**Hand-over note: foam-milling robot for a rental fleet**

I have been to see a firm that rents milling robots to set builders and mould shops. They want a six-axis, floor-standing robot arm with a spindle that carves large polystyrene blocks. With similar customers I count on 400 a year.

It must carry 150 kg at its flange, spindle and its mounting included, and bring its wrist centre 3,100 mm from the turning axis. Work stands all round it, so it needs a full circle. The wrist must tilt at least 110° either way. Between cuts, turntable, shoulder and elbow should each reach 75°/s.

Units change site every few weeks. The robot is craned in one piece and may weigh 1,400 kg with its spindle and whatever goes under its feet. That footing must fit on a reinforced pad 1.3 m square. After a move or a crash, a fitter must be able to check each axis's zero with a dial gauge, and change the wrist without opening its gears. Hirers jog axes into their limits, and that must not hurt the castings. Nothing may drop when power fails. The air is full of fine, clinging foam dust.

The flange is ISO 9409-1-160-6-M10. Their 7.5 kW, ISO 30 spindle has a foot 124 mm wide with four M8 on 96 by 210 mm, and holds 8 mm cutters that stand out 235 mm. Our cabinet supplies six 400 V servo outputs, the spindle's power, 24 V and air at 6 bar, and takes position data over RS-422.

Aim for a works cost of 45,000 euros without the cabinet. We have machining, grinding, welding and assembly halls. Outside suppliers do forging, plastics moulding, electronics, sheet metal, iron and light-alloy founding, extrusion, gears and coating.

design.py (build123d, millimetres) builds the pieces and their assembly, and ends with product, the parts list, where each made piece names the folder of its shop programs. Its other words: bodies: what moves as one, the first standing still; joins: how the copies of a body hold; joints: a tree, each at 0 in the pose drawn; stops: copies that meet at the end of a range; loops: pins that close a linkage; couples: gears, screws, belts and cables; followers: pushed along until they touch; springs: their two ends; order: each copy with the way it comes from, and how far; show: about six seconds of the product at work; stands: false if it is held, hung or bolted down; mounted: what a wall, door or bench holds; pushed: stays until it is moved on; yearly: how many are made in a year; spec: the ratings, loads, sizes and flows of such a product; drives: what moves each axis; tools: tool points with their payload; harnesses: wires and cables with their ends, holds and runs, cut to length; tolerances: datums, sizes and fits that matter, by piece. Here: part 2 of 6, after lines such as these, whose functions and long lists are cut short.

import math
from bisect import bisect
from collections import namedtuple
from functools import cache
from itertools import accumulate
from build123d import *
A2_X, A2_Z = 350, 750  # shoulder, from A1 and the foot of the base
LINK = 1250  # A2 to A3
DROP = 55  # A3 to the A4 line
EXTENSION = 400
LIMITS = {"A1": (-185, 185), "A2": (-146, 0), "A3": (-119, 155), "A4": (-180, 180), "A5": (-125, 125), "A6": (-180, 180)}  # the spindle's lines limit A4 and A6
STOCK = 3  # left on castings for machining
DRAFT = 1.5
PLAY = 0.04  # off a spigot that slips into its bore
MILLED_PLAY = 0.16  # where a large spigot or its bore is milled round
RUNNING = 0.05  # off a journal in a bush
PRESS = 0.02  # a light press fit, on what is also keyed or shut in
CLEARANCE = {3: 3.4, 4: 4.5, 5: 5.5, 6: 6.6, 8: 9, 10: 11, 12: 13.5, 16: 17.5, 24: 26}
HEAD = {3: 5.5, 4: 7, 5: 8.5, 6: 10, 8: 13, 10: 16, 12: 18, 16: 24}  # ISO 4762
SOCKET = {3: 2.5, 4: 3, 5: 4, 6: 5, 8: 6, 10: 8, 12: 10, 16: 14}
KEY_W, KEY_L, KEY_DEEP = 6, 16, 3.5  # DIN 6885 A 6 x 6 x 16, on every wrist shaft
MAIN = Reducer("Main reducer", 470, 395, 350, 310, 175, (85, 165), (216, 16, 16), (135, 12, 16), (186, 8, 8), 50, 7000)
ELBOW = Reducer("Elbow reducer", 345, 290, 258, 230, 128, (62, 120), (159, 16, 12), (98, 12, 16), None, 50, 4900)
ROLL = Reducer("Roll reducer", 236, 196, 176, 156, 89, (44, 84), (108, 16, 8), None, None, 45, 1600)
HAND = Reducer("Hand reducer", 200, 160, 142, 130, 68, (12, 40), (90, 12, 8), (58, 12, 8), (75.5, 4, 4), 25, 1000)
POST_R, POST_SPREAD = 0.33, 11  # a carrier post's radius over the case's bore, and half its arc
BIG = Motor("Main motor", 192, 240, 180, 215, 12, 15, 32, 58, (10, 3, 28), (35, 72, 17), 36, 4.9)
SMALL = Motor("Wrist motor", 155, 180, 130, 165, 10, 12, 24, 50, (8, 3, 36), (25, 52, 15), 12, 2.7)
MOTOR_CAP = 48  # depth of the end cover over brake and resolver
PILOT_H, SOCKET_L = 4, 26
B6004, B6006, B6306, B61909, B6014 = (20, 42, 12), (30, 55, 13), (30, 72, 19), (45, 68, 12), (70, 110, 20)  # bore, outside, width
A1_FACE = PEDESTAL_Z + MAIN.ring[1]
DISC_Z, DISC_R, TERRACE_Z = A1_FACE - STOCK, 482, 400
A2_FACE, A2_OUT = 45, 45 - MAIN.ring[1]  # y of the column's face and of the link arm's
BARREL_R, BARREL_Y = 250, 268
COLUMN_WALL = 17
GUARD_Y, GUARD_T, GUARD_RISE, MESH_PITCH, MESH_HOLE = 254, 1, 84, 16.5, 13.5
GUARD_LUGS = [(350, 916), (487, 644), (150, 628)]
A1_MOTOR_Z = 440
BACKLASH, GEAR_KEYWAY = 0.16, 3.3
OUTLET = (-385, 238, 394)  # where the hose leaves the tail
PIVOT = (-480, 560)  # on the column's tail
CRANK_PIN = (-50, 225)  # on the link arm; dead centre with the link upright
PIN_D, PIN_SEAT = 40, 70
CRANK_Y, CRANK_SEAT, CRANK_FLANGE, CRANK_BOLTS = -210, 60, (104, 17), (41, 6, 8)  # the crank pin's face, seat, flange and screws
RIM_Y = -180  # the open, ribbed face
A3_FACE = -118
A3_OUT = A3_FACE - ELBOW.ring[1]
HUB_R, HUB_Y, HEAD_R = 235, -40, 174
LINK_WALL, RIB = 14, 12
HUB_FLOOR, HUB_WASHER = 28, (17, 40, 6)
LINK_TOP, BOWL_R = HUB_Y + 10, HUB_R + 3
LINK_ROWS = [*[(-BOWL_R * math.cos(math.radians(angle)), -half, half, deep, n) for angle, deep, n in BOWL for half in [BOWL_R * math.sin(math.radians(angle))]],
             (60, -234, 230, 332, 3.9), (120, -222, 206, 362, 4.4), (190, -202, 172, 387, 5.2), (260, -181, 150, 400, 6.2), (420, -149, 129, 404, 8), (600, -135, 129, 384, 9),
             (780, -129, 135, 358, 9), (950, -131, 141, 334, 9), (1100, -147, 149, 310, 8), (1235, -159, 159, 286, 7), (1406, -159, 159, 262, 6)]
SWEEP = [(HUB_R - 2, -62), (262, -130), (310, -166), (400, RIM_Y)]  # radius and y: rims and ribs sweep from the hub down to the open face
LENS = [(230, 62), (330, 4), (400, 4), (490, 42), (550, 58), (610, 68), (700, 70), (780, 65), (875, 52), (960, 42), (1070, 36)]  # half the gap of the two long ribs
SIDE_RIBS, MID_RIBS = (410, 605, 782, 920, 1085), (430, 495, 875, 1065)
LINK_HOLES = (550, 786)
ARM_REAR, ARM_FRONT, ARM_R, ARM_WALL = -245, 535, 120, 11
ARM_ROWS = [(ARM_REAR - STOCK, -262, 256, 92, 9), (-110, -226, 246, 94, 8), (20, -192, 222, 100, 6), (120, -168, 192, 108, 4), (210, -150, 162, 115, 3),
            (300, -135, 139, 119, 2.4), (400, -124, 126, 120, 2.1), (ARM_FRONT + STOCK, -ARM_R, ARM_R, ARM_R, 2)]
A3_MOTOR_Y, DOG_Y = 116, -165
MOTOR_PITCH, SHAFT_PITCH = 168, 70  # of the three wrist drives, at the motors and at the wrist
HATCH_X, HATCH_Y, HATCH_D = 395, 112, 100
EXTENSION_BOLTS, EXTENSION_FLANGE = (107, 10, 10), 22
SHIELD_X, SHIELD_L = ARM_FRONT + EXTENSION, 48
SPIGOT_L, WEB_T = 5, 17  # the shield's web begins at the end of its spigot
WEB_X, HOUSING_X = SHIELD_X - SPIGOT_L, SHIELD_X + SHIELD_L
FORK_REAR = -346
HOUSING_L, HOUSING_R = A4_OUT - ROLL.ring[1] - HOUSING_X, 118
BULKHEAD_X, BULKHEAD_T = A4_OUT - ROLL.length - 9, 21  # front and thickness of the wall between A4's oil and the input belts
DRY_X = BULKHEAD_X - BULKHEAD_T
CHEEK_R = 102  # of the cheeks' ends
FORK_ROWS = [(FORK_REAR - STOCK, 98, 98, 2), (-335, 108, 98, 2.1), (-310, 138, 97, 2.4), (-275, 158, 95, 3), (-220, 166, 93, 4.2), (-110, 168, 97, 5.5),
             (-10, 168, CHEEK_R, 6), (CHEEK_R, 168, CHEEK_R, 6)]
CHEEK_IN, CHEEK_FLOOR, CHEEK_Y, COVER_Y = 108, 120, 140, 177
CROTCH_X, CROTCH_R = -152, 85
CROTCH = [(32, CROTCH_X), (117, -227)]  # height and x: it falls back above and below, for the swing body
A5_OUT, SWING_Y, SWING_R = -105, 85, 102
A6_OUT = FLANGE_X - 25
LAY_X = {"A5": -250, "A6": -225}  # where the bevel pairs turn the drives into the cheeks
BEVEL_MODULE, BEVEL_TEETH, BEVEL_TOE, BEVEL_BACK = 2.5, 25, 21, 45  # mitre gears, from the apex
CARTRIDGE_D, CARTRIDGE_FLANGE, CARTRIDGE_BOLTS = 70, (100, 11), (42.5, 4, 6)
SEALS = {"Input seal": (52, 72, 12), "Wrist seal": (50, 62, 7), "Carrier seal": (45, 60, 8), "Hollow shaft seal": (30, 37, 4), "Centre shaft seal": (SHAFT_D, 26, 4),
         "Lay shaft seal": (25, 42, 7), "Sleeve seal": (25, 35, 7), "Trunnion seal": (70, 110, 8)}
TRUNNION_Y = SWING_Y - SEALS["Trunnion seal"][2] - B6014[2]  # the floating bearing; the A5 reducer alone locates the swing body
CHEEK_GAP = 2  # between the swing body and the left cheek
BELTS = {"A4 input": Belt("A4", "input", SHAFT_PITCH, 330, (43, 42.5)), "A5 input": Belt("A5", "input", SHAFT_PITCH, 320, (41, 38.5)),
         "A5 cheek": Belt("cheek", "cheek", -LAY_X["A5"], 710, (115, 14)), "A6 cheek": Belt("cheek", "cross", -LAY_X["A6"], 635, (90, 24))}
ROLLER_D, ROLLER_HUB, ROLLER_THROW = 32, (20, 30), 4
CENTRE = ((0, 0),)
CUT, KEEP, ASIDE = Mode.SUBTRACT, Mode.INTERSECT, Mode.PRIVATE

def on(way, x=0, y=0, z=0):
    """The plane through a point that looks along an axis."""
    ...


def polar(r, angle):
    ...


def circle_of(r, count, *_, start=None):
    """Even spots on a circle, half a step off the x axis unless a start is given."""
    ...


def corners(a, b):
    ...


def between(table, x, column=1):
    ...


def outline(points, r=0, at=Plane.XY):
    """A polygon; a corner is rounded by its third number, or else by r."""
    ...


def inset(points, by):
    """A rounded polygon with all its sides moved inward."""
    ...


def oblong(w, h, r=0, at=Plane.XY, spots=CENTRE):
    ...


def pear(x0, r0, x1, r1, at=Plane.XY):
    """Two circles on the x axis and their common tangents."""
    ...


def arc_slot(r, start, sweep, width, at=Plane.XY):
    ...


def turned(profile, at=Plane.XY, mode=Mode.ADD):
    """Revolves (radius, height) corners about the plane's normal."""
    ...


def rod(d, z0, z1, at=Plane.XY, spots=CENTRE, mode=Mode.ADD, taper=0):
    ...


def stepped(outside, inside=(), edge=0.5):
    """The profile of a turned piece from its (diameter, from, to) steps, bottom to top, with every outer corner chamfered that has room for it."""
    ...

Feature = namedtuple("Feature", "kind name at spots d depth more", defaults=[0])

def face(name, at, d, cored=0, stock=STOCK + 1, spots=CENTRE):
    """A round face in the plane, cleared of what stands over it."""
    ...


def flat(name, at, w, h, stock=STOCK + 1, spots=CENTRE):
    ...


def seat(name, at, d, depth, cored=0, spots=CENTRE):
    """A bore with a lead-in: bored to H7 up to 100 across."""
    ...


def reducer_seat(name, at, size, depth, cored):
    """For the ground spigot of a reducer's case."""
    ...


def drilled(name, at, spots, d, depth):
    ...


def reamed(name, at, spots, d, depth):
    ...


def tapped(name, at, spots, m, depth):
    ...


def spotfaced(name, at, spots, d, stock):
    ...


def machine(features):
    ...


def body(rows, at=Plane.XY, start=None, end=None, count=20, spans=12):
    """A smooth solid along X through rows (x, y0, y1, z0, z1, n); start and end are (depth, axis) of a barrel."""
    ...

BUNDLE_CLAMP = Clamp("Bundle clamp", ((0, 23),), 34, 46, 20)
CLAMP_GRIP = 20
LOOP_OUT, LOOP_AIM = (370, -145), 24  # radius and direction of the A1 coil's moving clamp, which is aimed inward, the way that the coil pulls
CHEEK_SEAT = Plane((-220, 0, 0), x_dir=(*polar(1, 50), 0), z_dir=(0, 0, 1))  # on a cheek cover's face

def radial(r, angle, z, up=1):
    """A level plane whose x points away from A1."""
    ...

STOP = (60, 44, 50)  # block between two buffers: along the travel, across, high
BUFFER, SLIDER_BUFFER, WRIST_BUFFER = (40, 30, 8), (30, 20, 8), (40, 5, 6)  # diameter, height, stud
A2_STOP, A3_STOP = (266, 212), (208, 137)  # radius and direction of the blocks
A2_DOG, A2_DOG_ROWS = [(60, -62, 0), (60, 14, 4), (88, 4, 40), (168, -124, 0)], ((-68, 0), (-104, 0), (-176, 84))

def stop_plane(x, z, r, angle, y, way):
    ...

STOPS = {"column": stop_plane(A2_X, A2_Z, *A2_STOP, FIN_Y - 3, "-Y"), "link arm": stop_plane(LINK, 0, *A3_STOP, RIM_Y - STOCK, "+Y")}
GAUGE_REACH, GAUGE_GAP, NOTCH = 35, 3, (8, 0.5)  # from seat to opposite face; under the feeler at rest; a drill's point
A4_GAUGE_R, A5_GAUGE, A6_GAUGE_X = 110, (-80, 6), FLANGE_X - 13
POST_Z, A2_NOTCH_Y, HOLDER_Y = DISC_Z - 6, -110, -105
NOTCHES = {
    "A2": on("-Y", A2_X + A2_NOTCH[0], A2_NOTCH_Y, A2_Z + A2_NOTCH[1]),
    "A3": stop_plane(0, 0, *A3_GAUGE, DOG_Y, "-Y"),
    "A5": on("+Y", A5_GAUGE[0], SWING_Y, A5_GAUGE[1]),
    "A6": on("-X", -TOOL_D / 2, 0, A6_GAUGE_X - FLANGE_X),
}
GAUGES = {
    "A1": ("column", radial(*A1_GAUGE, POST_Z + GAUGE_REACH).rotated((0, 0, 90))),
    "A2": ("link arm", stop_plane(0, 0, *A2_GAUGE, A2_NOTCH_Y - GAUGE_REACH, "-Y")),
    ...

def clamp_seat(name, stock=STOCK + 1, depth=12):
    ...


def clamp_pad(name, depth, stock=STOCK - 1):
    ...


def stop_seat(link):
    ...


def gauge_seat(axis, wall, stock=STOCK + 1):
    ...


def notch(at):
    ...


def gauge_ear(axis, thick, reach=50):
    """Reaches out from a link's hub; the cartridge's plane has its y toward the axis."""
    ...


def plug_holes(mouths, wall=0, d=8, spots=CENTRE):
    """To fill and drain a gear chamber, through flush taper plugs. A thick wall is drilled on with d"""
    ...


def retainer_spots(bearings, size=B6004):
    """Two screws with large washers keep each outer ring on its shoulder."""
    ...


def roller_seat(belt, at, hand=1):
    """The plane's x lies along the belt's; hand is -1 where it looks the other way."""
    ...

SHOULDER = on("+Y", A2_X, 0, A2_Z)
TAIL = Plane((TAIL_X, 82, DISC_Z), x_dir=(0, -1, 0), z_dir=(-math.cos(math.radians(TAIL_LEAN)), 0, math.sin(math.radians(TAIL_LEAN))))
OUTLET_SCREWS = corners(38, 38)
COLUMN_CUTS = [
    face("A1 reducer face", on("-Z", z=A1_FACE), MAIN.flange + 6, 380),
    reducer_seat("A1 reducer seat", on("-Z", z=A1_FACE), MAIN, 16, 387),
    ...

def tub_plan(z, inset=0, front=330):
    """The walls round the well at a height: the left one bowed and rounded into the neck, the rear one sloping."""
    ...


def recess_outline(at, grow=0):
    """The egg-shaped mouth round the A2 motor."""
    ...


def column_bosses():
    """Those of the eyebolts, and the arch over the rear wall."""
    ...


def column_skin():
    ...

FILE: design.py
@cache
def column_rooms():
    with BuildPart() as rooms:
        # The ring-shaped hollow under the terrace
        turned([(255, DISC_Z - 20), (258, TERRACE_Z - 14, 10), (368, TERRACE_Z - 14, 10), (420, 336, 8), (422, DISC_Z - 20)])
        for at in (radial(434, 92, 280), radial(434, -22, 280), radial(400, LOOP_OUT[1], 280)):
            extrude(oblong(140, 66, 12, at), 120, taper=-3, mode=CUT)
        extrude(oblong(130, 136, 16, radial(415, 120, 330)), 70, taper=-3, mode=CUT)
        # A beam joins the well's left wall to the reducer's ring
        extrude(oblong(280, 70, 12, on("+Z", 0, 235, 350)), 50, taper=-3, mode=CUT)
        turned([(0, DISC_Z - 20), (194, DISC_Z - 20), (194, A1_FACE + 13), (200, A1_FACE + 13), (200, 376, 8), (0, 376)])
        # The well of the A1 motor, and the hatch in its rear wall
        loft([tub_plan(366, COLUMN_WALL, 96), tub_plan(1050, COLUMN_WALL, 96)])
        with BuildPart(mode=ASIDE) as scoop:
            extrude(outline([(60, -32), (200, -32), (200, 196), (150, 243), (60, 243)], 16, on("+Z", z=A2_Z + 20)), 300)
            turned([(0, -60), (BARREL_R + 6, -60), (BARREL_R + 3, 172, 220), (215, BARREL_Y + 4), (0, BARREL_Y + 4)], SHOULDER, CUT)
        add(scoop.part)
        add(column_bosses(), mode=CUT)
        turned([(0, 370), (61, 370), (60, A1_MOTOR_Z + 8, 4), (0, A1_MOTOR_Z + 8)])
        extrude(oblong(186, 220, 24, TAIL.offset(15), [(0, 160)]), -50)
        rod(74, -56, 30, on("+Y", *OUTLET))
        turned([(0, 44), (38, 44), (32, 132, 8), (16, 136), (16, 230), (0, 230)], on("-Y", PIVOT[0], 0, PIVOT[1]))
        # The recess of the A2 motor, the hollow neck under it, and the cable way from the well
        turned([(0, 20), (194, 20), (194, A2_FACE + 13), (200, A2_FACE + 13), (200, 104), (0, 104)], SHOULDER)
        loft([recess_outline(SHOULDER.offset(y), grow) for y, grow in ((96, 8), (300, -1))])
        turned([(0, 100), (228, 100, 10), (226, 170, 60), (176, 226), (0, 226)], SHOULDER)
        with BuildPart(mode=ASIDE) as neck:
            loft([outline([(114, -42), (front, -42), (front, 150), (front - 110, 242), (114, 242)], 25, on("+Z", z=z)) for z, front in ((398, 345), (610, 480))])
            rod(2 * HUB_R + 50, -100, 90, SHOULDER, mode=CUT)
            extrude(oblong(STOP[0], STOP[1] + 12, 10, STOPS["column"]), -38, mode=CUT)
        add(neck.part)
        extrude(oblong(130, 110, 30, on("+X", 70, 160, 510)), 70)
        rod(22, GUARD_Y - 24, GUARD_Y + 2, on("+Y"), [(x, -z) for x, z in GUARD_LUGS], CUT)
        for x, z in GUARD_LUGS:
            extrude(oblong(40, 18, 0, Plane((x, GUARD_Y - 0.5, z), x_dir=(x - A2_X, 0, z - A2_Z), z_dir=(0, -1, 0)), [(20, 0)]), 20, mode=CUT)
    return rooms.part


def make_column():
    with BuildPart() as column:
        add(column_skin())
        add(column_rooms(), mode=CUT)
        machine(COLUMN_CUTS)
    return column.part


# ================================================================ link arm
LINK_FACE, CRANK_FACE = on("-Y", y=RIM_Y), on("-Y", CRANK_PIN[0], CRANK_Y, CRANK_PIN[1])
LINK_DRAINS = [on("-Y", x, LINK_TOP - between(LINK_ROWS, x, 3)) for x in LINK_HOLES]
LINK_CUTS = [
    face("A2 reducer face", on("+Y", y=A2_OUT), 370, 90),
    seat("A2 reducer pilot", on("+Y", y=A2_OUT), 110, 8, 100),
    drilled("A2 reducer screws", on("+Y", y=A2_OUT), circle_of(*MAIN.out_bolts), CLEARANCE[16], HUB_FLOOR + 4),
    face("A3 reducer face", on("+Y", LINK, A3_OUT), 270, 90),
    seat("A3 reducer pilot", on("+Y", LINK, A3_OUT), 110, 8, 100),
    drilled("A3 reducer screws", on("+Y", LINK, A3_OUT), circle_of(*ELBOW.out_bolts), CLEARANCE[16], HUB_FLOOR + 4),
    *stop_seat("link arm"),
    spotfaced("A2 screw seats", on("-Y", y=A2_OUT - HUB_FLOOR), circle_of(*MAIN.out_bolts), HUB_WASHER[1] + 2, 5),
    spotfaced("A3 screw seats", on("-Y", LINK, A3_OUT - HUB_FLOOR), circle_of(*ELBOW.out_bolts), HUB_WASHER[1] + 2, 5),
    face("crank pin face", CRANK_FACE, CRANK_FLANGE[0] + 4, stock=16),
    seat("crank pin bore", CRANK_FACE, CRANK_SEAT, PIN_SEAT + 2, CRANK_SEAT - 8),
    tapped("crank pin screws", CRANK_FACE, circle_of(*CRANK_BOLTS), 8, 25),
    *[drilled("drain hole", at.offset(4), CENTRE, 25, 30) for at in LINK_DRAINS],
    *clamp_seat("link low", depth=30),
    *clamp_seat("link high", 36, 30),
    *gauge_seat("A2", GAUGE_REACH - 6),
    *gauge_seat("A3", RIM_Y - DOG_Y + GAUGE_REACH),
]


def link_body(wall=0):
    rows = [(x, y0 + wall, y1 - wall, 0, deep - wall, n) for x, y0, y1, deep, n in LINK_ROWS]
    return body(rows[2:-1], on("-Y", y=LINK_TOP), count=36) if wall else body(rows, on("-Y", y=LINK_TOP), end=(156, "z"), count=56, spans=20)


def link_bays():
    """The pockets between the ribs: a row along each edge, whose first runs out between rim and hub, and the lens between the two long ribs."""
    lens = lambda x: between(LENS, x)
    middle = lambda x: (between(LINK_ROWS, x, 1) + between(LINK_ROWS, x, 2)) / 2
    bays = []
    for side, column, tip, waist in ((-1, 1, 138, 330), (1, 2, 190, 270)):
        edge = lambda x: between(LINK_ROWS, x, column) - side * (LINK_WALL + 8)
        rib = lambda x: middle(x) + side * (lens(x) + RIB / 2)
        foot, b = HUB_R - 2, SIDE_RIBS[0] - RIB / 2
        hub = [(*polar(HUB_R + 9, -36), 120)] * (side < 0)
        bays.append([(foot + 4 * side, rib(foot), 9), (322, rib(322), 80), (b, rib(b), 12), (b, edge(b), 12), (waist, edge(waist), 80), (tip, edge(tip), 7), *hub])
        for a, b in zip(SIDE_RIBS, SIDE_RIBS[1:]):
            a, b = a + RIB / 2, b - RIB / 2
            bays.append([(a, rib(a), 9), ((a + b) / 2, rib((a + b) / 2), 80), (b, rib(b), 12), (b, edge(b), 12), (a, edge(a), 9)])
    for a, b in zip(MID_RIBS, MID_RIBS[1:]):
        stations = [(a + RIB / 2, 7), *[(x, 150) for x, _ in LENS if a + 50 < x < b - 50], (b - RIB / 2, 10)]
        bays.append([(x, middle(x) + side * (lens(x) - RIB / 2), r) for side in (-1, 1) for x, r in stations[::-side]])
    bays.append([(HUB_R + 8, middle(HUB_R) - 46, 7), (322, middle(322), 7), (HUB_R + 8, middle(HUB_R) + 46, 7)])
    return bays


def link_sweep():
    """The hub's collar and the open face, as a half section about A2."""
    with BuildSketch() as half:
        with BuildLine():
            Spline(*SWEEP, tangents=((0.25, -1), (1, 0)))
            Polyline(SWEEP[-1], (1500, RIM_Y), (1500, -500), (0, -500), (0, HUB_Y), (HUB_R - 5, HUB_Y), (HUB_R - 3, HUB_Y - 2), SWEEP[0])
        make_face()
    return half.sketch.rotate(Axis.Y, 90)


@cache
def link_skin():
    with BuildPart() as skin:
        add(link_body())
        revolve(link_sweep(), Axis.Y, mode=KEEP)
        turned([(0, 0), (HEAD_R, 0), (HEAD_R - 4, 122, 62), (0, 128)], on("-Y", LINK, RIM_Y))
        # The crank pin's boss, in a hollow that clears the rod eye
        rod(CRANK_FLANGE[0] + 12, -2, 120, CRANK_FACE, mode=CUT, taper=-8)
        turned([(0, 128), (55, 128, 10), (60, -RIM_Y), (56, STOCK - CRANK_Y), (0, STOCK - CRANK_Y)], on("-Y", CRANK_PIN[0], 0, CRANK_PIN[1]))
        # Two dogs meet the A2 buffers 2 degrees past the limits
        for limit, side in zip(LIMITS["A2"], (-1, 1)):
            at = stop_plane(0, 0, A2_STOP[0], A2_STOP[1] + limit + side * 2, 0, "+Y")
            loft([outline([(side * u, v - sunk, r) for u, v, r in A2_DOG], at=at.offset(y)) for y, sunk in A2_DOG_ROWS], ruled=True)
        extrude(oblong(STOP[0] + 24, 84, 14, STOPS["link arm"].offset(STOCK).reverse(), [(0, 0)]), 38, taper=3)
        gauge_ear("A2", GAUGE_REACH - 6, 84)
        gauge_ear("A3", RIM_Y - DOG_Y + GAUGE_REACH)
        for name in ("link low", "link high"):
            clamp_pad(name, 16)
    return skin.part


@cache
def link_rooms():
    with BuildPart() as rooms:
        for bay in link_bays():
            loft([outline(bay, at=LINK_FACE.offset(-1)), outline(inset(bay, 4.8), at=LINK_FACE.offset(245))], ruled=True)
        # The first three pockets reach on behind the hub
        for z0, z1 in ((-230, -82), (-54, 26), (54, 230)):
            extrude(oblong(176, z1 - z0, 6, on("-Y", 168, -216, (z0 + z1) / 2)), 210)
        rod(364, 200, 440, on("-Y"), mode=CUT)
        # And the last three behind the head
        extrude(oblong(150, 150, 6, on("-Y", 1130, -194), [(0, -122), (0, 126)]), 160)
        extrude(oblong(130, 46, 6, on("-Y", 1105, -206, 2)), 150)
        turned([(0, 185), (165, 185), (165, 250), (140, 268), (140, 400), (0, 400)], on("-Y", LINK), CUT)
        extrude(oblong(STOP[0] + 4, STOP[1] + 14, 10, STOPS["link arm"].offset(6)), -38, taper=3, mode=CUT)
        # Behind its floor the bowl is a shell
        turned([(140, 153), (206, 153, 8), (206, 184, 8), (140, 208)], on("-Y"))
        extrude(oblong(280, 500, 0, on("-Y", -50, -156)), 260)
        rod(112, 140, 212, on("-Y"), [CRANK_PIN], CUT)
        add(link_body(LINK_WALL + 1), mode=KEEP)
        for at in LINK_DRAINS:
            rod(56, LINK_WALL - 4, LINK_WALL + 7, at.reverse(), mode=CUT, taper=25)
        for bay in link_bays():
            if bay[0][0] < SWEEP[-1][0]:
                extrude(outline(bay, at=LINK_FACE.offset(-1)), RIM_Y - HUB_Y)
        rod(CRANK_SEAT - 8, 120, 225, on("-Y"), [CRANK_PIN])
        for x, out, r, rim, pocket in ((0, -A2_OUT, MAIN.body / 2 + 6, -HUB_Y, 160), (LINK, -A3_OUT, ELBOW.body / 2 + 6, -RIM_Y, 123)):
            floor = out + HUB_FLOOR + STOCK
            turned([(0, rim - 1), (r + 3, rim - 1), (r, out - STOCK, 5), (50, out - STOCK), (50, floor), (pocket, floor, 3), (pocket + 7, 440), (0, 440)], on("-Y", x))
    return rooms.part


def make_link_arm():
    with BuildPart() as link:
        add(link_skin())
        add(link_rooms(), mode=CUT)
        machine(LINK_CUTS)
    return link.part


# ================================================================ arm
ARM_LINE = on("-Y", z=-DROP)
WRIST_DRIVES = {"A4": 1, "A6": 0, "A5": -1}  # from the top motor down
ARM_BOSSES = [(255, 106, -150), (-60, 108, -175), (60, 112, -150), (267, 104, 60)]
NAME_PAD = (480, 56, 108, 3.5)  # its middle along the arm, length, height, rise
LOAD_PADS = [(-205, 212), (175, 172)]  # x and z of the two pads for an extra load
LUG_PADS = [(-150, -296), (480, -179)]  # what is left underneath of the lugs that hold the casting on the machine


def motor_seat(at, motor, cored):
    return [seat("motor pilot", at, motor.pilot, PILOT_H + 1, cored), tapped("motor screws", at, circle_of(motor.circle / 2, 4), motor.bolt, 22)]


ARM_PLUGS = [on(way, 0, A3_FACE + 13, side * HEAD_R) for way, side in (("+Z", 1), ("-Z", -1))]
ARM_CUTS = [
    face("A3 reducer face", on("-Y", y=A3_FACE), ELBOW.flange + 6, 270),
    reducer_seat("A3 reducer seat", on("-Y", y=A3_FACE), ELBOW, 10, 280),
    tapped("A3 reducer screws", on("-Y", y=A3_FACE), circle_of(*ELBOW.case_bolts), 12, 28),
    flat("dog", stop_plane(0, 0, A3_STOP[0] - 7, -25, DOG_Y, "-Y"), 190, 52),
    notch(NOTCHES["A3"]),
    face("A3 motor face", on("+Y", y=A3_MOTOR_Y), 266, 50, 8.5),
    *motor_seat(on("+Y", y=A3_MOTOR_Y), BIG, 60),
    seat("shaft seal", on("+Y", y=A3_MOTOR_Y - PILOT_H - 1), 72, 12, 60),
    face("hatch face", on("+Y", HATCH_X, HATCH_Y, -DROP), HATCH_D + 4, 70, 14),
    seat("hatch bore", on("+Y", HATCH_X, HATCH_Y, -DROP), HATCH_D - 12, 26, 80),
    *[f for p in ARM_BOSSES for f in (spotfaced("boss", on("+Y", *p), CENTRE, 28, 8), tapped("boss", on("+Y", *p), CENTRE, 8, 10))],
    *clamp_seat("arm side", 16),
    flat("wrist motor face", on("-X", ARM_REAR, 0, -DROP), 200, 540),
    *[f for k in WRIST_DRIVES.values() for f in motor_seat(on("-X", ARM_REAR, 0, k * MOTOR_PITCH - DROP), SMALL, 116)],
    face("extension face", on("+X", ARM_FRONT, 0, -DROP), 2 * ARM_R + 10, 180),
    seat("extension pilot", on("+X", ARM_FRONT, 0, -DROP), 196, 34, 188),
    tapped("extension screws", on("+X", ARM_FRONT, 0, -DROP), circle_of(*EXTENSION_BOLTS, start=0), 10, 22),
    *[tapped("load pad", on("+Z", x, 0, z), [(0, y) for y in (-54, -18, 18, 54)], 8, 12) for x, z in LOAD_PADS],
    *[clamp_seat(name)[1] for name in ("arm motors", "arm tool")],
    *plug_holes(ARM_PLUGS, 34),
]


def arm_body(wall=0):
    return body([(x, z0 + wall, z1 - wall, wall - w, w - wall, n) for x, z0, z1, w, n in ARM_ROWS], ARM_LINE)


@cache
def arm_skin():
    with BuildPart() as skin:
        add(arm_body())
        turned([(0, 0), (HEAD_R - 16, 0), (HEAD_R + 2, 70, 60), (HEAD_R, STOCK - A3_FACE), (0, STOCK - A3_FACE)], on("-Y"))
        # The A3 motor's boss, faired forward into the tube, and the name pad
        loft([pear(0, 150, 330, 30, on("+Y", y=50)), pear(0, 128, 120, 40, on("+Y", y=A3_MOTOR_Y - 3))])
        extrude(pear(40, 104, 300, 12, Plane((0, A3_MOTOR_Y + 0.5, 0), x_dir=(1, 0, 0), z_dir=(0, *polar(1, 4)))), -42, taper=-40)
        with BuildPart(mode=ASIDE) as pad:
            extrude(oblong(*NAME_PAD[1:3], 6, on("+Y", NAME_PAD[0], 90, -DROP)), 40, taper=3)
            rod(2 * (ARM_R + NAME_PAD[3]), HATCH_X, ARM_FRONT, on("+X", z=-DROP), mode=KEEP)
        add(pad.part)
        rod(246, A3_MOTOR_Y - 10, A3_MOTOR_Y + 2 * STOCK, on("+Y"), taper=5)
        for x, y, z in ARM_BOSSES:
            rod(34, 60, y + 2, on("+Y", x, 0, z), taper=5)
        for x, z in LOAD_PADS:
            loft([oblong(26 + grow, 140 + grow / 3, 8, on("+Z", x, 0, z - drop)) for drop, grow in ((0, 0), (80 if x > 0 else 24, 24))])
        for x, z in LUG_PADS:
            rod(30, -10, 0, on("-Z", x, 0, z))
        for name in ("arm motors", "arm tool"):
            clamp_pad(name, 26, stock=0)
        clamp_pad("arm side", 50)
        # The dog that meets the A3 buffers 2 degrees past the limits
        extrude(arc_slot(A3_STOP[0], -46, 42, 26, on("-Y", y=DOG_Y - STOCK)), -118)
    return skin.part


@cache
def arm_rooms():
    with BuildPart() as rooms:
        add(arm_body(ARM_WALL))
        extrude(oblong(400, 800, 0, on("+X", ARM_REAR + 28)), ARM_FRONT - ARM_REAR - 58, mode=KEEP)
        # The A3 input gear crosses in a tube, between the upper two drive shafts
        turned([(0, -130), (HEAD_R, -130), (HEAD_R, -82), (39, -82, 8), (39, 82, 8), (126, 82, 4), (126, 130), (0, 130)], on("+Y"), CUT)
        rod(HATCH_D + 16, HATCH_Y - 22, 130, on("+Y", HATCH_X, 0, -DROP), mode=CUT)
        turned([(0, -140), (141, -140), (140, -100, 4), (30, -100), (30, 160), (0, 160)], on("+Y"))
        rod(80, 60, 150, on("+Y", HATCH_X, 0, -DROP))
        rod(188, ARM_FRONT - 40, ARM_FRONT + 30, on("+X", z=-DROP))
        rod(116, ARM_REAR - 30, ARM_REAR + 40, on("+X", z=-DROP), [(0, k * MOTOR_PITCH) for k in WRIST_DRIVES.values()])
    return rooms.part


def make_arm():
    with BuildPart() as arm:
        add(arm_skin())
        add(arm_rooms(), mode=CUT)
        machine(ARM_CUTS)
    return arm.part


# ================================================================ arm extension, bearing shield and wrist housing, each from its rear face along x
WRIST_PILOT = 202
SHAFT_SPOTS = [(0, k * SHAFT_PITCH) for k in WRIST_DRIVES.values()]
# Twelve studs go right through into the extension; the four at the sides end in the housing.
# Four dowels are pressed into the extension and four into the housing, and slip into the shield. Each set would alone shear at twice A4's peak torque
SHORT_STUDS = [spot for spot in circle_of(*ROLL.case_bolts) if abs(spot[1]) < 30]
LONG_STUDS = [spot for spot in circle_of(*ROLL.case_bolts) if spot not in SHORT_STUDS]
WRIST_DOWELS = circle_of(A4_GAUGE_R, 4, start=0)
CASE_DOWELS, CASE_SLOT = WRIST_DOWELS[::2], (10, 8.1)  # its spigot centres the A4 reducer's case, and two dowels in it enter radial slots in the housing
EXTENSION_CUTS = [
    face("spigot end", on("-X", -6), 210),
    Feature("spigot", "arm spigot", on("-X", -10), CENTRE, 196 - MILLED_PLAY, 10, 2 * ARM_R + 16),
    seat("shaft bearings", on("-X", -6), B6004[1], B6004[2], spots=SHAFT_SPOTS),
    face("shaft holes", on("-X", 24), 37, stock=19, spots=SHAFT_SPOTS),
    tapped("bearing retainers", on("-X", -6), retainer_spots(SHAFT_SPOTS), 6, 10),
    drilled("flange screws", on("-X"), circle_of(*EXTENSION_BOLTS, start=0), CLEARANCE[10], EXTENSION_FLANGE + 4),
    *[Feature("under", "screw seats", on("-X", EXTENSION_FLANGE), CENTRE, 80, 8, (138, start, 144)) for start in (-72, 108)],
    face("wrist face", on("+X", EXTENSION), 2 * HOUSING_R + 10, 180),
    seat("wrist pilot", on("+X", EXTENSION), WRIST_PILOT, 6, 190),
    tapped("wrist screws", on("+X", EXTENSION), LONG_STUDS, 8, 28),
    reamed("wrist dowels", on("+X", EXTENSION), WRIST_DOWELS, 8, 12),
]

@cache
def extension_skin():
    with BuildPart() as skin:
        turned([(0, -6 - STOCK), (101, -6 - STOCK), (102, -STOCK), (ARM_R, -STOCK), (ARM_R, EXTENSION_FLANGE + 1), (96, EXTENSION_FLANGE + 5, 3), (110, 342, 4), (HOUSING_R, 348, 3),
                (HOUSING_R, EXTENSION + STOCK), (0, EXTENSION + STOCK)], on("+X"))
        # A ridge above and below runs out toward the wrist
        for side in (1, -1):
            loft([outline([(-foot, side * 88), (foot, side * 88), (crest, side * high, 3), (-crest, side * high, 3)], at=on("+X", x))
                  for x, foot, crest, high in ((EXTENSION_FLANGE - 2, 20, 9, 118), (320, 12, 4, 108))])
    return skin.part


@cache
def extension_rooms():
    with BuildPart() as rooms:
        turned([(0, 20), (86, 20, 6), (101, 345, 20), (95, 360, 10), (95, EXTENSION + 30), (0, EXTENSION + 30)], on("+X"))
        rod(30, -40, 30, on("+X"))
    return rooms.part


def make_arm_extension():
    with BuildPart() as extension:
        add(extension_skin())
        add(extension_rooms(), mode=CUT)
        machine(EXTENSION_CUTS)
    return extension.part


# The shield closes the belt room and gives the hollow shaft and both input shafts a bearing behind their pulleys.
# The tension rollers go in and are set through two windows, with every shaft in both its bearings
INPUT_SPOTS, WEB = SHAFT_SPOTS[::2], on("-X", -SPIGOT_L)
ROLLER_WINDOWS = [(-k * BELTS[f"{axis} input"].roller[1], -k * BELTS[f"{axis} input"].roller[0]) for axis, k in WRIST_DRIVES.items() if k]
SHIELD_HEADS = 10  # four sunk screws hold it on the housing until the studs do
REAR_SPIGOT = Feature("spigot", "spigot", WEB.offset(STOCK + 1), CENTRE, WRIST_PILOT - MILLED_PLAY, SPIGOT_L + STOCK + 1, 2 * HOUSING_R + 16)
SHIELD_CUTS = [
    face("housing face", on("+X", SHIELD_L), 2 * HOUSING_R + 10, 180),
    seat("housing pilot", on("+X", SHIELD_L), WRIST_PILOT, SPIGOT_L + 1, 190),
    face("web", WEB, 216, 40),
    REAR_SPIGOT,
    seat("input bearings", WEB, *B6004[1:], spots=INPUT_SPOTS),
    seat("hollow shaft bearing", WEB, *B6006[1:], 40),
    *[face(name, WEB.offset(-WEB_T - 2), d, stock=WEB_T + 2 - sunk, spots=spots)
      for name, d, sunk, spots in (("shaft holes", 37, B6004[2], INPUT_SPOTS), ("shaft holes", 49, B6006[2], CENTRE), ("roller windows", ROLLER_D + 6, 0, ROLLER_WINDOWS))],
    tapped("bearing retainers", WEB, retainer_spots(INPUT_SPOTS) + retainer_spots(CENTRE, B6006), 6, 10),
    drilled("wrist screws", on("+X", SHIELD_L), LONG_STUDS, CLEARANCE[8], SHIELD_L + 1),
    drilled("housing screws", on("+X", SHIELD_L), SHORT_STUDS, CLEARANCE[6], SHIELD_L - SHIELD_HEADS + 1),
    spotfaced("screw heads", on("-X", SHIELD_HEADS), SHORT_STUDS, 11, SHIELD_HEADS),
    *[seat("dowels", at, 8 + RUNNING, 13, spots=WRIST_DOWELS) for at in (on("+X", SHIELD_L), on("-X"))],
]


def spigoted_drum(length):
    turned([(0, -SPIGOT_L - STOCK), (103, -SPIGOT_L - STOCK), (104, -STOCK), (HOUSING_R, -STOCK), (HOUSING_R, length + STOCK), (0, length + STOCK)], on("+X"))


@cache
def shield_skin():
    with BuildPart() as skin:
        spigoted_drum(SHIELD_L)
    return skin.part


@cache
def shield_rooms():
    with BuildPart() as rooms:
        turned([(0, -30), (21.5, -30), (21.5, WEB_T - SPIGOT_L), (98, WEB_T - SPIGOT_L, 6), (98, SHIELD_L + 30), (0, SHIELD_L + 30)], on("+X"))
    return rooms.part


def make_bearing_shield():
    with BuildPart() as shield:
        add(shield_skin())
        add(shield_rooms(), mode=CUT)
        machine(SHIELD_CUTS)
    return shield.part


WALL_X, DRY_FACE = BULKHEAD_X - HOUSING_X, on("-X", DRY_X - HOUSING_X)
PLUG_AT, PLUG_D = (42, 116, -30), 60  # inspection plug over the input belts
ROLLER_SEAT = 18  # behind the bulkhead's front
HOUSING_PLUGS = [Plane((WALL_X + 1, *polar(HOUSING_R, angle)), x_dir=(1, 0, 0), z_dir=(0, *polar(1, angle))) for angle in (135, 225)]
HOUSING_CUTS = [
    face("A4 reducer face", on("+X", HOUSING_L), 2 * HOUSING_R + 10, 180),
    reducer_seat("A4 reducer seat", on("+X", HOUSING_L), ROLL, HOUSING_L - WALL_X, 40),
    seat("shaft seal", on("+X", WALL_X), *SEALS["Wrist seal"][1:], 50),
    face("gear hole", on("+X", WALL_X - 10), 58, 50, 3),
    tapped("reducer screws", on("+X", HOUSING_L), SHORT_STUDS, 8, 23),
    drilled("wrist screws", on("+X", HOUSING_L), LONG_STUDS, CLEARANCE[8], HOUSING_L / 2 + 1),
    face("spigot end", on("-X", -SPIGOT_L), 216, 180),
    REAR_SPIGOT,
    face("bulkhead", DRY_FACE, 192, 50),
    seat("input bearings", DRY_FACE, B6004[1], B6004[2] + 0.3, spots=INPUT_SPOTS),
    spotfaced("bearing reliefs", DRY_FACE.offset(-B6004[2] - 4), INPUT_SPOTS, 28, 4),
    seat("gear bearing", DRY_FACE, *B61909[1:], 50),
    tapped("shield screws", on("-X"), SHORT_STUDS, 6, 15),
    drilled("wrist screws", on("-X"), [(u, -v) for u, v in LONG_STUDS], CLEARANCE[8], HOUSING_L / 2 + 1),
    Feature("key", "dowel slots", on("+X", HOUSING_L), CASE_DOWELS, CASE_SLOT, 13),
    reamed("dowels", on("-X"), WRIST_DOWELS, 8, 13),
    face("plug face", on("+Y", *PLUG_AT), PLUG_D + 8, stock=6),
    seat("plug bore", on("+Y", *PLUG_AT), 22, 32),
    tapped("bearing retainers", DRY_FACE, retainer_spots(CENTRE, B61909), 6, 10),
    *[f for axis in ("A4", "A5") for f in roller_seat(f"{axis} input", Plane((WALL_X - ROLLER_SEAT, 0, 0), (0, 0, WRIST_DRIVES[axis]), (-1, 0, 0)), -1)],
    *plug_holes(HOUSING_PLUGS, 20, 6, [(2.5, 0)]),
]


@cache
def housing_skin():
    with BuildPart() as skin:
        spigoted_drum(HOUSING_L)
        rod(PLUG_D + 8, -28, 2, on("+Y", *PLUG_AT), taper=4)
    return skin.part


@cache
def housing_rooms():
    floor = WALL_X - BULKHEAD_T - STOCK
    with BuildPart() as rooms:
        turned([(0, -30), (97, -30), (97, 6), (100, 14), (100, floor, 3), (26, floor), (26, WALL_X + STOCK), (94, WALL_X + STOCK), (95, HOUSING_L + 30), (0, HOUSING_L + 30)], on("+X"))
    return rooms.part


def make_wrist_housing():
    with BuildPart() as housing:
        add(housing_skin())
        add(housing_rooms(), mode=CUT)
        machine(HOUSING_CUTS)
    return housing.part


# ================================================================ fork, its covers, and the swing body
CHEEKS = {"A5": ("-Y", -1), "A6": ("+Y", 1)}
POST_BOLTS = [polar(POST_R * ROLL.bore, post + side * POST_SPREAD) for post in (60, 180, 300) for side in (-1, 1)]
COVER_REAR = (-246, 58)  # centre and radius of the covers' small end
COVER_SCREWS = [(x, side * y) for x, y in ((61, 61), (-20, 85), (-95, 74), (-170, 63)) for side in (-1, 1)]
FORK_DOWELS = circle_of(68, 3, start=0)  # with the six screws they hold three times A4's rated torque
FORK_FACE, FORK_SLOT = on("-X", FORK_REAR), (12, 10.1)  # the carrier's spigot centres the fork, and its dowels enter radial slots
FORK_PLUGS = [on(way, LAY_X["A5"], 0, side * 91) for way, side in (("+Z", 1), ("-Z", -1))]
FORK_BUFFER_Z = 62
FORK_BUFFERS = [Plane((between(CROTCH, FORK_BUFFER_Z), 0, side * FORK_BUFFER_Z), z_dir=(CROTCH[1][0] - CROTCH[0][0], 0, side * (CROTCH_X - CROTCH[1][1]))) for side in (1, -1)]
CROTCH_SCREWS = [on(way, CROTCH_X - 8, 0, side * 46) for way, side in (("+Z", 1), ("-Z", -1))]
FORK_CUTS = [
    face("A4 reducer face", on("-X", FORK_REAR), 256, 60),
    seat("hollow shaft bearing", on("-X", FORK_REAR), B6306[1], B6306[2] + 4, 62),
    face("way for the mitre gears", on("-X", FORK_REAR + 37), 68, 62, 15),
    tapped("A4 reducer screws", on("-X", FORK_REAR), POST_BOLTS, 12, 39),
    *[Feature("key", "dowel slot", Plane(at, at - FORK_FACE.origin, FORK_FACE.z_dir), CENTRE, FORK_SLOT, 13) for at in map(FORK_FACE.from_local_coords, FORK_DOWELS)],
    *[f for axis, (way, side) in CHEEKS.items() for f in (
        flat("cover face", on(way, -110, side * CHEEK_Y), 450, 2 * CHEEK_R + 16),
        face("cartridge face", on(way, LAY_X[axis], side * CHEEK_FLOOR), CARTRIDGE_FLANGE[0] + 2, 60, CHEEK_Y - CHEEK_FLOOR),
        seat("cartridge bore", on(way, LAY_X[axis], side * CHEEK_FLOOR), CARTRIDGE_D, 80, 62),
        tapped("cartridge screws", on(way, LAY_X[axis], side * CHEEK_FLOOR), circle_of(*CARTRIDGE_BOLTS), 6, 14),
        face("pivot face", on(way, 0, side * CHEEK_FLOOR), 134, 30),
        *roller_seat(f"{axis} cheek", on(way, LAY_X[axis], side * (CHEEK_FLOOR + 1))),
        tapped("cover screws", on(way, 0, side * CHEEK_Y), COVER_SCREWS, 6, 12))],
    seat("trunnion bore", on("+Y", y=CHEEK_FLOOR), CARTRIDGE_D, 36, 62),
    tapped("trunnion screws", on("+Y", y=CHEEK_FLOOR), circle_of(*CARTRIDGE_BOLTS), 6, 14),
    seat("centring sleeve bore", on("-Y", y=-CHEEK_FLOOR), 52, 20, 44),
    drilled("A5 reducer screws", on("-Y", y=-CHEEK_FLOOR), circle_of(*HAND.out_bolts), CLEARANCE[8], 20),
    *[Feature("flat", "inside of the cheeks", on(way, 0, (A5_OUT + SWING_Y + CHEEK_GAP) / 2, side * 80), CENTRE, (172, SWING_Y + CHEEK_GAP - A5_OUT), 81, 11) for way, side in (("+Z", 1), ("-Z", -1))],
    flat("cartridge seat", on("-Z", GAUGES["A4"][1].origin.X + 15, 0, 10.5 - A4_GAUGE_R), 30, 70, 28),
    tapped("cartridge", on("-X", FORK_REAR, 0, -A4_GAUGE_R), CENTRE, 10, 26),
    *gauge_seat("A5", CHEEK_FLOOR - CHEEK_IN + 3),
    spotfaced("cap face", on("+X", CROTCH_X), CENTRE, 50, 6),
    Feature("deep", "centre shaft bearing", on("+X", CROTCH_X), CENTRE, B6004[1], CROTCH_X - LAY_X["A6"] - BEVEL_BACK),
    Feature("countersink", "lead-in for the plug's ring", on("+X", CROTCH_X), CENTRE, B6004[1] + 2, 1),
    *[tapped("set screw", at, CENTRE, 6, 28) for at in CROTCH_SCREWS],
    *[tapped("buffer", at, CENTRE, WRIST_BUFFER[2], 7.5) for at in FORK_BUFFERS],
    *plug_holes(FORK_PLUGS, 20),
]


@cache
def fork_skin():
    with BuildPart() as skin:
        add(body([(x, -w, w, -h, h, n) for x, w, h, n in FORK_ROWS], end=(CHEEK_R, "y"), count=36))
        Box(800, 2 * (CHEEK_Y + STOCK), 300, mode=KEEP)
        # The gap between the cheeks, a round U
        half = [(*row, flare) for row, flare in zip(CROTCH, (1, 3))]
        loft([outline([(x, -CHEEK_IN - flare, CROTCH_R), (150, -CHEEK_IN - flare), (150, CHEEK_IN + flare), (x, CHEEK_IN + flare, CROTCH_R)], at=on("+Z", z=z))
              for z, x, flare in (*((-z, x, flare) for z, x, flare in half[::-1]), (0, CROTCH_X + 2, 0), *half)], ruled=True, mode=CUT)
        for at in FORK_PLUGS:
            extrude(oblong(24, 66, 10, at), 10, taper=-25, mode=CUT)
        # The ear for A4's zeroing cartridge
        extrude(oblong(26, 32, 5, on("-Z", FORK_REAR + 10.5, 0, -90)), A4_GAUGE_R - 77, taper=DRAFT)
        # The two pads, chamfered to lead the swing body in
        for way, y, r in (("+Y", SWING_Y, 70), ("-Y", -A5_OUT - 2, 76)):
            turned([(0, y), (r - 7, y), (r, y + 7), (r, CHEEK_IN + 6), (0, CHEEK_IN + 6)], on(way))
    return skin.part


@cache
def fork_rooms():
    """The bevel chamber and the belt case in each cheek"""
    with BuildPart() as rooms:
        loft([oblong(w, h, 24, on("+X", x)) for x, w, h in ((-311, 200, 140), (-280, 216, 150), (-208, 216, 146), (-168, 216, 64))], ruled=True)
        for side in (-1, 1):
            extrude(outline([(-190, side * 52), (-160, side * 52), (-112, side * 106), (-190, side * 106)], 8), 26, both=True)
        rod(66, -184, -160, on("+X"), mode=CUT)
        for axis, (way, _) in CHEEKS.items():
            turned([(0, 76), (45, 76, 3), (52, 104), (52, 120), (0, 120)], on(way, LAY_X[axis]), CUT)
        turned([(0, FORK_REAR - 30), (31, FORK_REAR - 30), (31, -300), (18.5, -300), (18.5, -120), (0, -120)], on("+X"))
        for axis, (way, _) in CHEEKS.items():
            extrude(pear(LAY_X[axis], 42, 0, 75, on(way).offset(CHEEK_FLOOR + 2)), 50)
            rod(62, 0, CHEEK_Y, on(way, LAY_X[axis]))
            rod(62 if axis == "A6" else 44, 70, CHEEK_Y, on(way))
    return rooms.part


def make_fork():
    with BuildPart() as fork:
        add(fork_skin())
        add(fork_rooms(), mode=CUT)
        machine(FORK_CUTS)
    return fork.part


COVER_H, COVER_GRIP = COVER_Y - CHEEK_Y, 20
CAP_X, CAP_D = -40, 100  # over the belt, where it runs onto the front pulley
BUNDLE_SCREWS, COVER_BOSS = circle_of(BUNDLE_CLAMP.screws / 2, 2, start=0), 12
COVER_CUTS = [
    flat("joint face", on("-Z", -110), 420, 190),
    spotfaced("screw seats", on("+Z", z=COVER_GRIP), COVER_SCREWS, 17, COVER_H - COVER_GRIP),
    drilled("screws", on("+Z", z=COVER_GRIP), COVER_SCREWS, CLEARANCE[6], COVER_GRIP),
    face("cap face", on("+Z", CAP_X, 0, COVER_H - 2), CAP_D + 4, 70),
    seat("cap bore", on("+Z", CAP_X, 0, COVER_H - 2), CAP_D - 12, 10, 80),
    tapped("clamp screws", CHEEK_SEAT.offset(COVER_H), BUNDLE_SCREWS, 6, COVER_BOSS + 3),
]


@cache
def cover_skin():
    with BuildPart() as skin:
        extrude(pear(*COVER_REAR, 0, CHEEK_R - 6, on("+Z", z=-STOCK)), COVER_H + STOCK, taper=4)
        fillet(skin.edges().group_by(Axis.Z)[-1], 20)
    return skin.part


@cache
def cover_rooms():
    with BuildPart() as rooms:
        extrude(pear(COVER_REAR[0], 44, 0, 74, on("+Z", z=-STOCK - 1)), COVER_H + STOCK - 6, taper=3)
        fillet(rooms.edges().group_by(Axis.Z)[-1], 9)
        rod(82, 10, COVER_H + 1, on("+Z", CAP_X), taper=3)
        rod(16, -COVER_BOSS, 0, CHEEK_SEAT.offset(COVER_H), BUNDLE_SCREWS, CUT, -10)
    return rooms.part


def make_cheek_cover():
    with BuildPart() as cover:
        add(cover_skin())
        add(cover_rooms(), mode=CUT)
        machine(COVER_CUTS)
    return cover.part


A5_FACE, A6_FACE = A5_OUT + HAND.ring[1], A6_OUT - HAND.ring[1]
SWING_PLUGS = [on(way, 0, 10, side * (SWING_R + 6)) for way, side in (("+Z", 1), ("-Z", -1))]
# The holder of A6's zeroing cartridge sits at the front, so that its tail passes the right cheek until the swing body meets the crotch
HOLDER_PAD, HOLDER_DOWELS, HOLDER_DOWEL = 30, [(-10, 0), (10, 0)], (5, 20)  # the pad's length; the dowels' diameter and length
HOLDER_SEAT = on("-Y", A6_FACE - HOLDER_PAD / 2, HOLDER_Y)
SWING_CUTS = [
    face("A6 reducer face", on("+X", A6_FACE), 2 * SWING_R + 10, 140),
    reducer_seat("A6 reducer seat", on("+X", A6_FACE), HAND, 44, 152),
    tapped("A6 reducer screws", on("+X", A6_FACE), circle_of(*HAND.case_bolts), 8, 18),
    face("A5 reducer face", on("-Y", y=A5_FACE), 2 * SWING_R + 6, 140, 40),
    reducer_seat("A5 reducer seat", on("-Y", y=A5_FACE), HAND, 35, 152),
    tapped("A5 reducer screws", on("-Y", y=A5_FACE), circle_of(*HAND.case_bolts), 8, 18),
    face("trunnion face", on("+Y", y=SWING_Y), 190, 90, 20),
    seat("trunnion bearing", on("+Y", y=SWING_Y), B6014[1], SWING_Y - TRUNNION_Y, 100),
    notch(NOTCHES["A5"]),
    flat("holder pad", HOLDER_SEAT, 70, 44),
    tapped("holder screw", HOLDER_SEAT, CENTRE, 8, 17),
    reamed("holder dowels", HOLDER_SEAT, HOLDER_DOWELS, HOLDER_DOWEL[0], HOLDER_DOWEL[1] / 2),
    *plug_holes(SWING_PLUGS),
]


@cache
def swing_skin():
    with BuildPart() as skin:
        turned([(0, A5_FACE - STOCK), (SWING_R + 1, A5_FACE - STOCK), (SWING_R + 8, 10, 200), (SWING_R - 2, SWING_Y + STOCK, 14), (0, SWING_Y + STOCK)], on("+Y"))
        turned([(0, 20), (64, 20), (84, 95, 20), (SWING_R, 116, 6), (SWING_R, A6_FACE + STOCK), (0, A6_FACE + STOCK)], on("+X"))
        end = HOLDER_PAD / 2
        extrude(outline([(-end, 0), (1 - end, -12), (end - 1, -12), (end, 0), (end - 1, 12), (1 - end, 12)], at=HOLDER_SEAT.offset(STOCK)), -12)
    return skin.part


@cache
def swing_rooms():
    with BuildPart() as rooms:
        turned([(0, -110), (76, -110), (76, -34), (92, -28, 6), (90, TRUNNION_Y - 6, 16), (50, TRUNNION_Y - 6), (50, 110), (0, 110)], on("+Y"))
        turned([(0, 40), (36, 40), (42, 100), (70, 116), (76, 124), (76, 190), (0, 190)], on("+X"))
        rod(92, 40, 126, on("+X"), [(8, 0)])
    return rooms.part


def make_swing_body():
    with BuildPart() as swing:
        add(swing_skin())
        add(swing_rooms(), mode=CUT)
        machine(SWING_CUTS)
    return swing.part


# ================================================================ standard parts
@cache
def make_cap_screw(m, length):
    with BuildPart() as screw:
        turned([(0, -length), (m / 2 - 0.4, -length), (m / 2, 0.4 - length), (m / 2, 0), (HEAD[m] / 2, 0), (HEAD[m] / 2, 0.9 * m), (0.44 * HEAD[m], m), (0, m)])
        with BuildSketch(Plane.XY.offset(m)):
            RegularPolygon(SOCKET[m] / 2, 6, major_radius=False)
        extrude(amount=-0.55 * m, mode=CUT)
    return screw.part


@cache
def make_button_screw(m, length):
    head, high = {5: (9.5, 2.75), 6: (10.5, 3.3), 8: (14, 4.4)}[m]
    with BuildPart() as screw:
        turned([(0, -length), (m / 2 - 0.4, -length), (m / 2, 0.4 - length), (m / 2, 0), (head / 2, 0), (head / 2, 0.2 * high), (0.22 * head + 0.6, high), (0, high)])
        with BuildSketch(Plane.XY.offset(high)):
            RegularPolygon((SOCKET[m] - 1) / 2, 6, major_radius=False)
        extrude(amount=-0.6 * high, mode=CUT)
    return screw.part


def sunk_heads(m, at, spots):
    """The heads of a bought unit's own screws, flush in their counterbores."""
    rod(HEAD[m] + 2, -m, 0, at, spots, CUT)
    with Locations(*[at.location * Pos(*spot, -m) for spot in spots]):
        add(make_cap_screw(m, 1))


def make_set_screw(m, length):
    with BuildPart() as screw:
        turned(stepped([(m, -length, 0)], edge=0.1 * m))
        with BuildSketch():
            RegularPolygon(m / 4, 6, major_radius=False)
        extrude(amount=-0.6 * m, mode=CUT)
    return screw.part


def make_hexagon(flats, high, shank=0, length=0, bore=0, depth=0):
    """A hexagon bolt, screw plug, spacer or nut."""
    with BuildPart() as hexagon:
        with BuildSketch():
            RegularPolygon(flats / 2, 6, major_radius=False)
        extrude(amount=high)
        turned([(0, 0), (0.6 * flats, 0), (0.6 * flats, high - 0.07 * flats), (0.48 * flats, high), (0, high)], mode=KEEP)
        if shank:
            rod(shank, -length, 0)
        if bore:
            rod(bore, high - (depth or high + length), high, mode=CUT)
    return hexagon.part


def make_ring(bore, outside, width, edge=0):
    """A washer, bush, shaft seal or bearing ring."""
    with BuildPart() as ring:
        turned(stepped([(outside, 0, width)], [(bore, 0, width)], edge) if edge else [(bore / 2, 0), (outside / 2, 0), (outside / 2, width), (bore / 2, width)])
    return ring.part


def ball_track(bore, outside, width, play=0):
    """The inner ring's outside with its groove. The balls are one rib on the outer ring"""
    r = bore / 2 + 0.16 * (outside - bore) + play
    return [(0, 0), (r, 0), (r, 0.38 * width + play), (r - 0.08 * width, 0.42 * width + play), (r - 0.08 * width, 0.58 * width - play), (r, 0.62 * width - play), (r, width), (0, width)]


def make_bearing_ring(sizes, inner):
    with BuildPart() as ring:
        add(make_ring(*sizes, 0.3))
        turned(ball_track(*sizes, 0 if inner else 0.03), mode=KEEP if inner else CUT)
    return ring.part


def make_o_ring(bore, cord):
    with BuildPart() as ring:
        Torus((bore + cord) / 2, cord / 2)
    return ring.part


def make_circlip(inner, outer, thick):
    """Of even width and without its two eyes"""
    with BuildPart() as clip:
        add(make_ring(inner, outer, thick))
        extrude(oblong(outer, 0.15 * inner, spots=[(outer / 2, 0)]), thick, mode=CUT)
    return clip.part


def make_key(w=KEY_W, high=KEY_W, length=KEY_L):
    with BuildPart() as key:
        with BuildSketch():
            SlotOverall(length, w + PRESS)
        extrude(amount=high)
    return key.part


def keyway(bore, z0, z1, w=KEY_W, over=2.8):
    """A hub's bore with its DIN 6885 keyway toward +x."""
    rod(bore, z0, z1, mode=CUT)
    extrude(oblong(bore / 2 + over, w, 0, on("+Z", (bore / 2 + over) / 2, 0, z0)), z1 - z0, mode=CUT)


def make_keyed_spacer(d, length):
    with BuildPart() as spacer:
        rod(d, 0, length)
        keyway(BIG.shaft + 0.2, 0, length, BIG.key[0] + 0.2, GEAR_KEYWAY)
    return spacer.part


def on_shaft(d, z):
    """The plane of a keyseat on the +x side of an upright shaft."""
    return Plane((d / 2, 0, z), x_dir=(0, 0, 1), z_dir=(1, 0, 0))


def make_cap(d, spigot, depth):
    """A domed sealing cap. Its two barbed ribs are squeezed by a sixth in the bore."""
    r = spigot / 2
    with BuildPart() as cap:
        turned([(0, 1), (r - 2.5, 1), (r - 2.5, -depth), (r - 0.8, -depth), (r + 0.5, -4), (r, -4), (r + 0.5, -2), (r, -2), (r, 0), (d / 2, 0), (d / 2 - 1, 4, 3), (0, 7)])
    return cap.part


def make_buffer(d, high, stud):
    with BuildPart() as buffer:
        turned([(0, -stud), (stud / 2, -stud), (stud / 2, 0), (d / 2, 0), (d / 2 - high / 8, high, high / 4), (0, high)])
    return buffer.part


def make_eyebolt(m, stud, eye, ring):
    """DIN 580; its ring lies in the xz plane, and its collar is as wide as the eye."""
    with BuildPart() as eyebolt:
        turned([(0, -stud), (m / 2, -stud), (m / 2, 0), (eye / 2, 0), (eye / 2, m / 2), (m / 2 + 3, ring), (0, ring)])
        with Locations(on("+Y", z=eye / 2 + ring - 0.5)):
            Torus((eye + ring) / 2, ring / 2)
    return eyebolt.part


def make_edge_guard(sheet, length):
    """Clipped over a sheet's edge, which lies along x."""
    w = sheet / 2
    half = [(w + 1.5, 1.2, 1), (w + 1.5, -6), (w - 0.2, -6), (w, 0)]
    with BuildPart() as guard:
        extrude(outline(half + [(-y, *rest) for y, *rest in half[::-1]], at=on("+X")), length / 2, both=True)
    return guard.part


def make_clamp(clamp):
    """A hinged holder whose ribs engage the conduit's grooves; drawn shut, as one smooth piece"""
    side = on("-Y", y=clamp.width / 2)
    with BuildPart() as holder:
        extrude(oblong(clamp.screws + 16, clamp.width, 4), CLAMP_GRIP)
        for x, d in clamp.bores:
            rod(d + 16, 1, clamp.width - 1, side, [(x, clamp.centre)])
        for x, d in clamp.bores:
            turned([(0, 0), (d / 2 + 4, 0), (d / 2, 8), (d / 2, clamp.width - 8), (d / 2 + 4, clamp.width), (0, clamp.width)], on("-Y", x, clamp.width / 2, clamp.centre), CUT)
        rod(CLEARANCE[6], 0, CLAMP_GRIP, spots=circle_of(clamp.screws / 2, 2, start=0), mode=CUT)
        rod(12, CLAMP_GRIP, 100, spots=circle_of(clamp.screws / 2, 2, start=0), mode=CUT)
    return holder.part


def make_hose_outlet():
    with BuildPart() as outlet:
        extrude(oblong(100, 100, 12), 8)
        turned([(0, 8), (42, 8), (41, 40, 3), (0, 40)])
        turned([(0, 0), (36, 0), (32, 8), (32, 28), (36, 40), (0, 40)], mode=CUT)
        rod(CLEARANCE[6], 0, 8, spots=OUTLET_SCREWS, mode=CUT)
    return outlet.part


# ================================================================ servomotors
def motor_outline(side, notch, at):
    """A square with its corners hollowed for the flange screws."""
    with BuildSketch(at) as sketch:
        Rectangle(side, side)
        chamfer(sketch.vertices(), 0.8 * notch)
        with Locations(*corners(side / 2, side / 2)):
            Circle(notch, mode=CUT)
        fillet(sketch.vertices(), 4)
    return sketch.sketch


def motor_sockets(motor):
    """Mouths of the angled power and resolver sockets, on the motor's +x side."""
    rear = motor.length - MOTOR_CAP
    if motor is BIG:
        return [on("-Y", motor.side / 2 + 17, -SOCKET_L, rear - back) for back in (76, 34)]
    return [on("-Z", motor.side / 2 + 32, y, rear - 30 - SOCKET_L) for y in (-22, 22)]


def make_motor_housing(motor):
    rear = motor.length - MOTOR_CAP
    with BuildPart() as housing:
        extrude(oblong(motor.side, motor.side, 18), motor.flange)
        extrude(motor_outline(motor.side - 4, 0.22 * motor.side, Plane.XY.offset(motor.flange)), rear - motor.flange)
        for z in (motor.flange, rear - 14):
            extrude(motor_outline(motor.side, 0.235 * motor.side, Plane.XY.offset(z)), 14)
        turned(stepped([(motor.pilot - 2 * PLAY, -PILOT_H, 1)]))
        turned(stepped([(motor.bearing[0] + 0.2, -PILOT_H, 22 - motor.bearing[2]), (motor.bearing[1], 22 - motor.bearing[2], 22), (0.8 * motor.side, 22, rear)], edge=99), mode=CUT)
        rod(CLEARANCE[motor.bolt], 0, motor.flange, spots=circle_of(motor.circle / 2, 4), mode=CUT)
    return housing.part


def make_motor_cover(motor):
    rear = motor.length - MOTOR_CAP
    with BuildPart() as cover:
        extrude(motor_outline(0.84 * motor.side, 0.17 * motor.side, Plane.XY.offset(rear)), MOTOR_CAP)
        chamfer(cover.edges().group_by(Axis.Z)[-1], 3)
        turned(stepped([(0.8 * motor.side, rear - 18, rear), (round(0.18 * motor.side), rear, motor.length + 13)], edge=2))
        if motor is BIG:
            extrude(oblong(motor.side, 40, 0, on("+Z", z=motor.length), [(0, -74), (0, 74)]), -5, mode=CUT)
        turned(stepped([(motor.bearing[1], rear - 18, rear), (0.64 * motor.side, rear, rear + 26), (52, rear + 26, motor.length - 4)], edge=99), mode=CUT)
        sunk_heads(5, on("+Z", z=motor.length), circle_of(0.34 * motor.side, 4))
    return cover.part
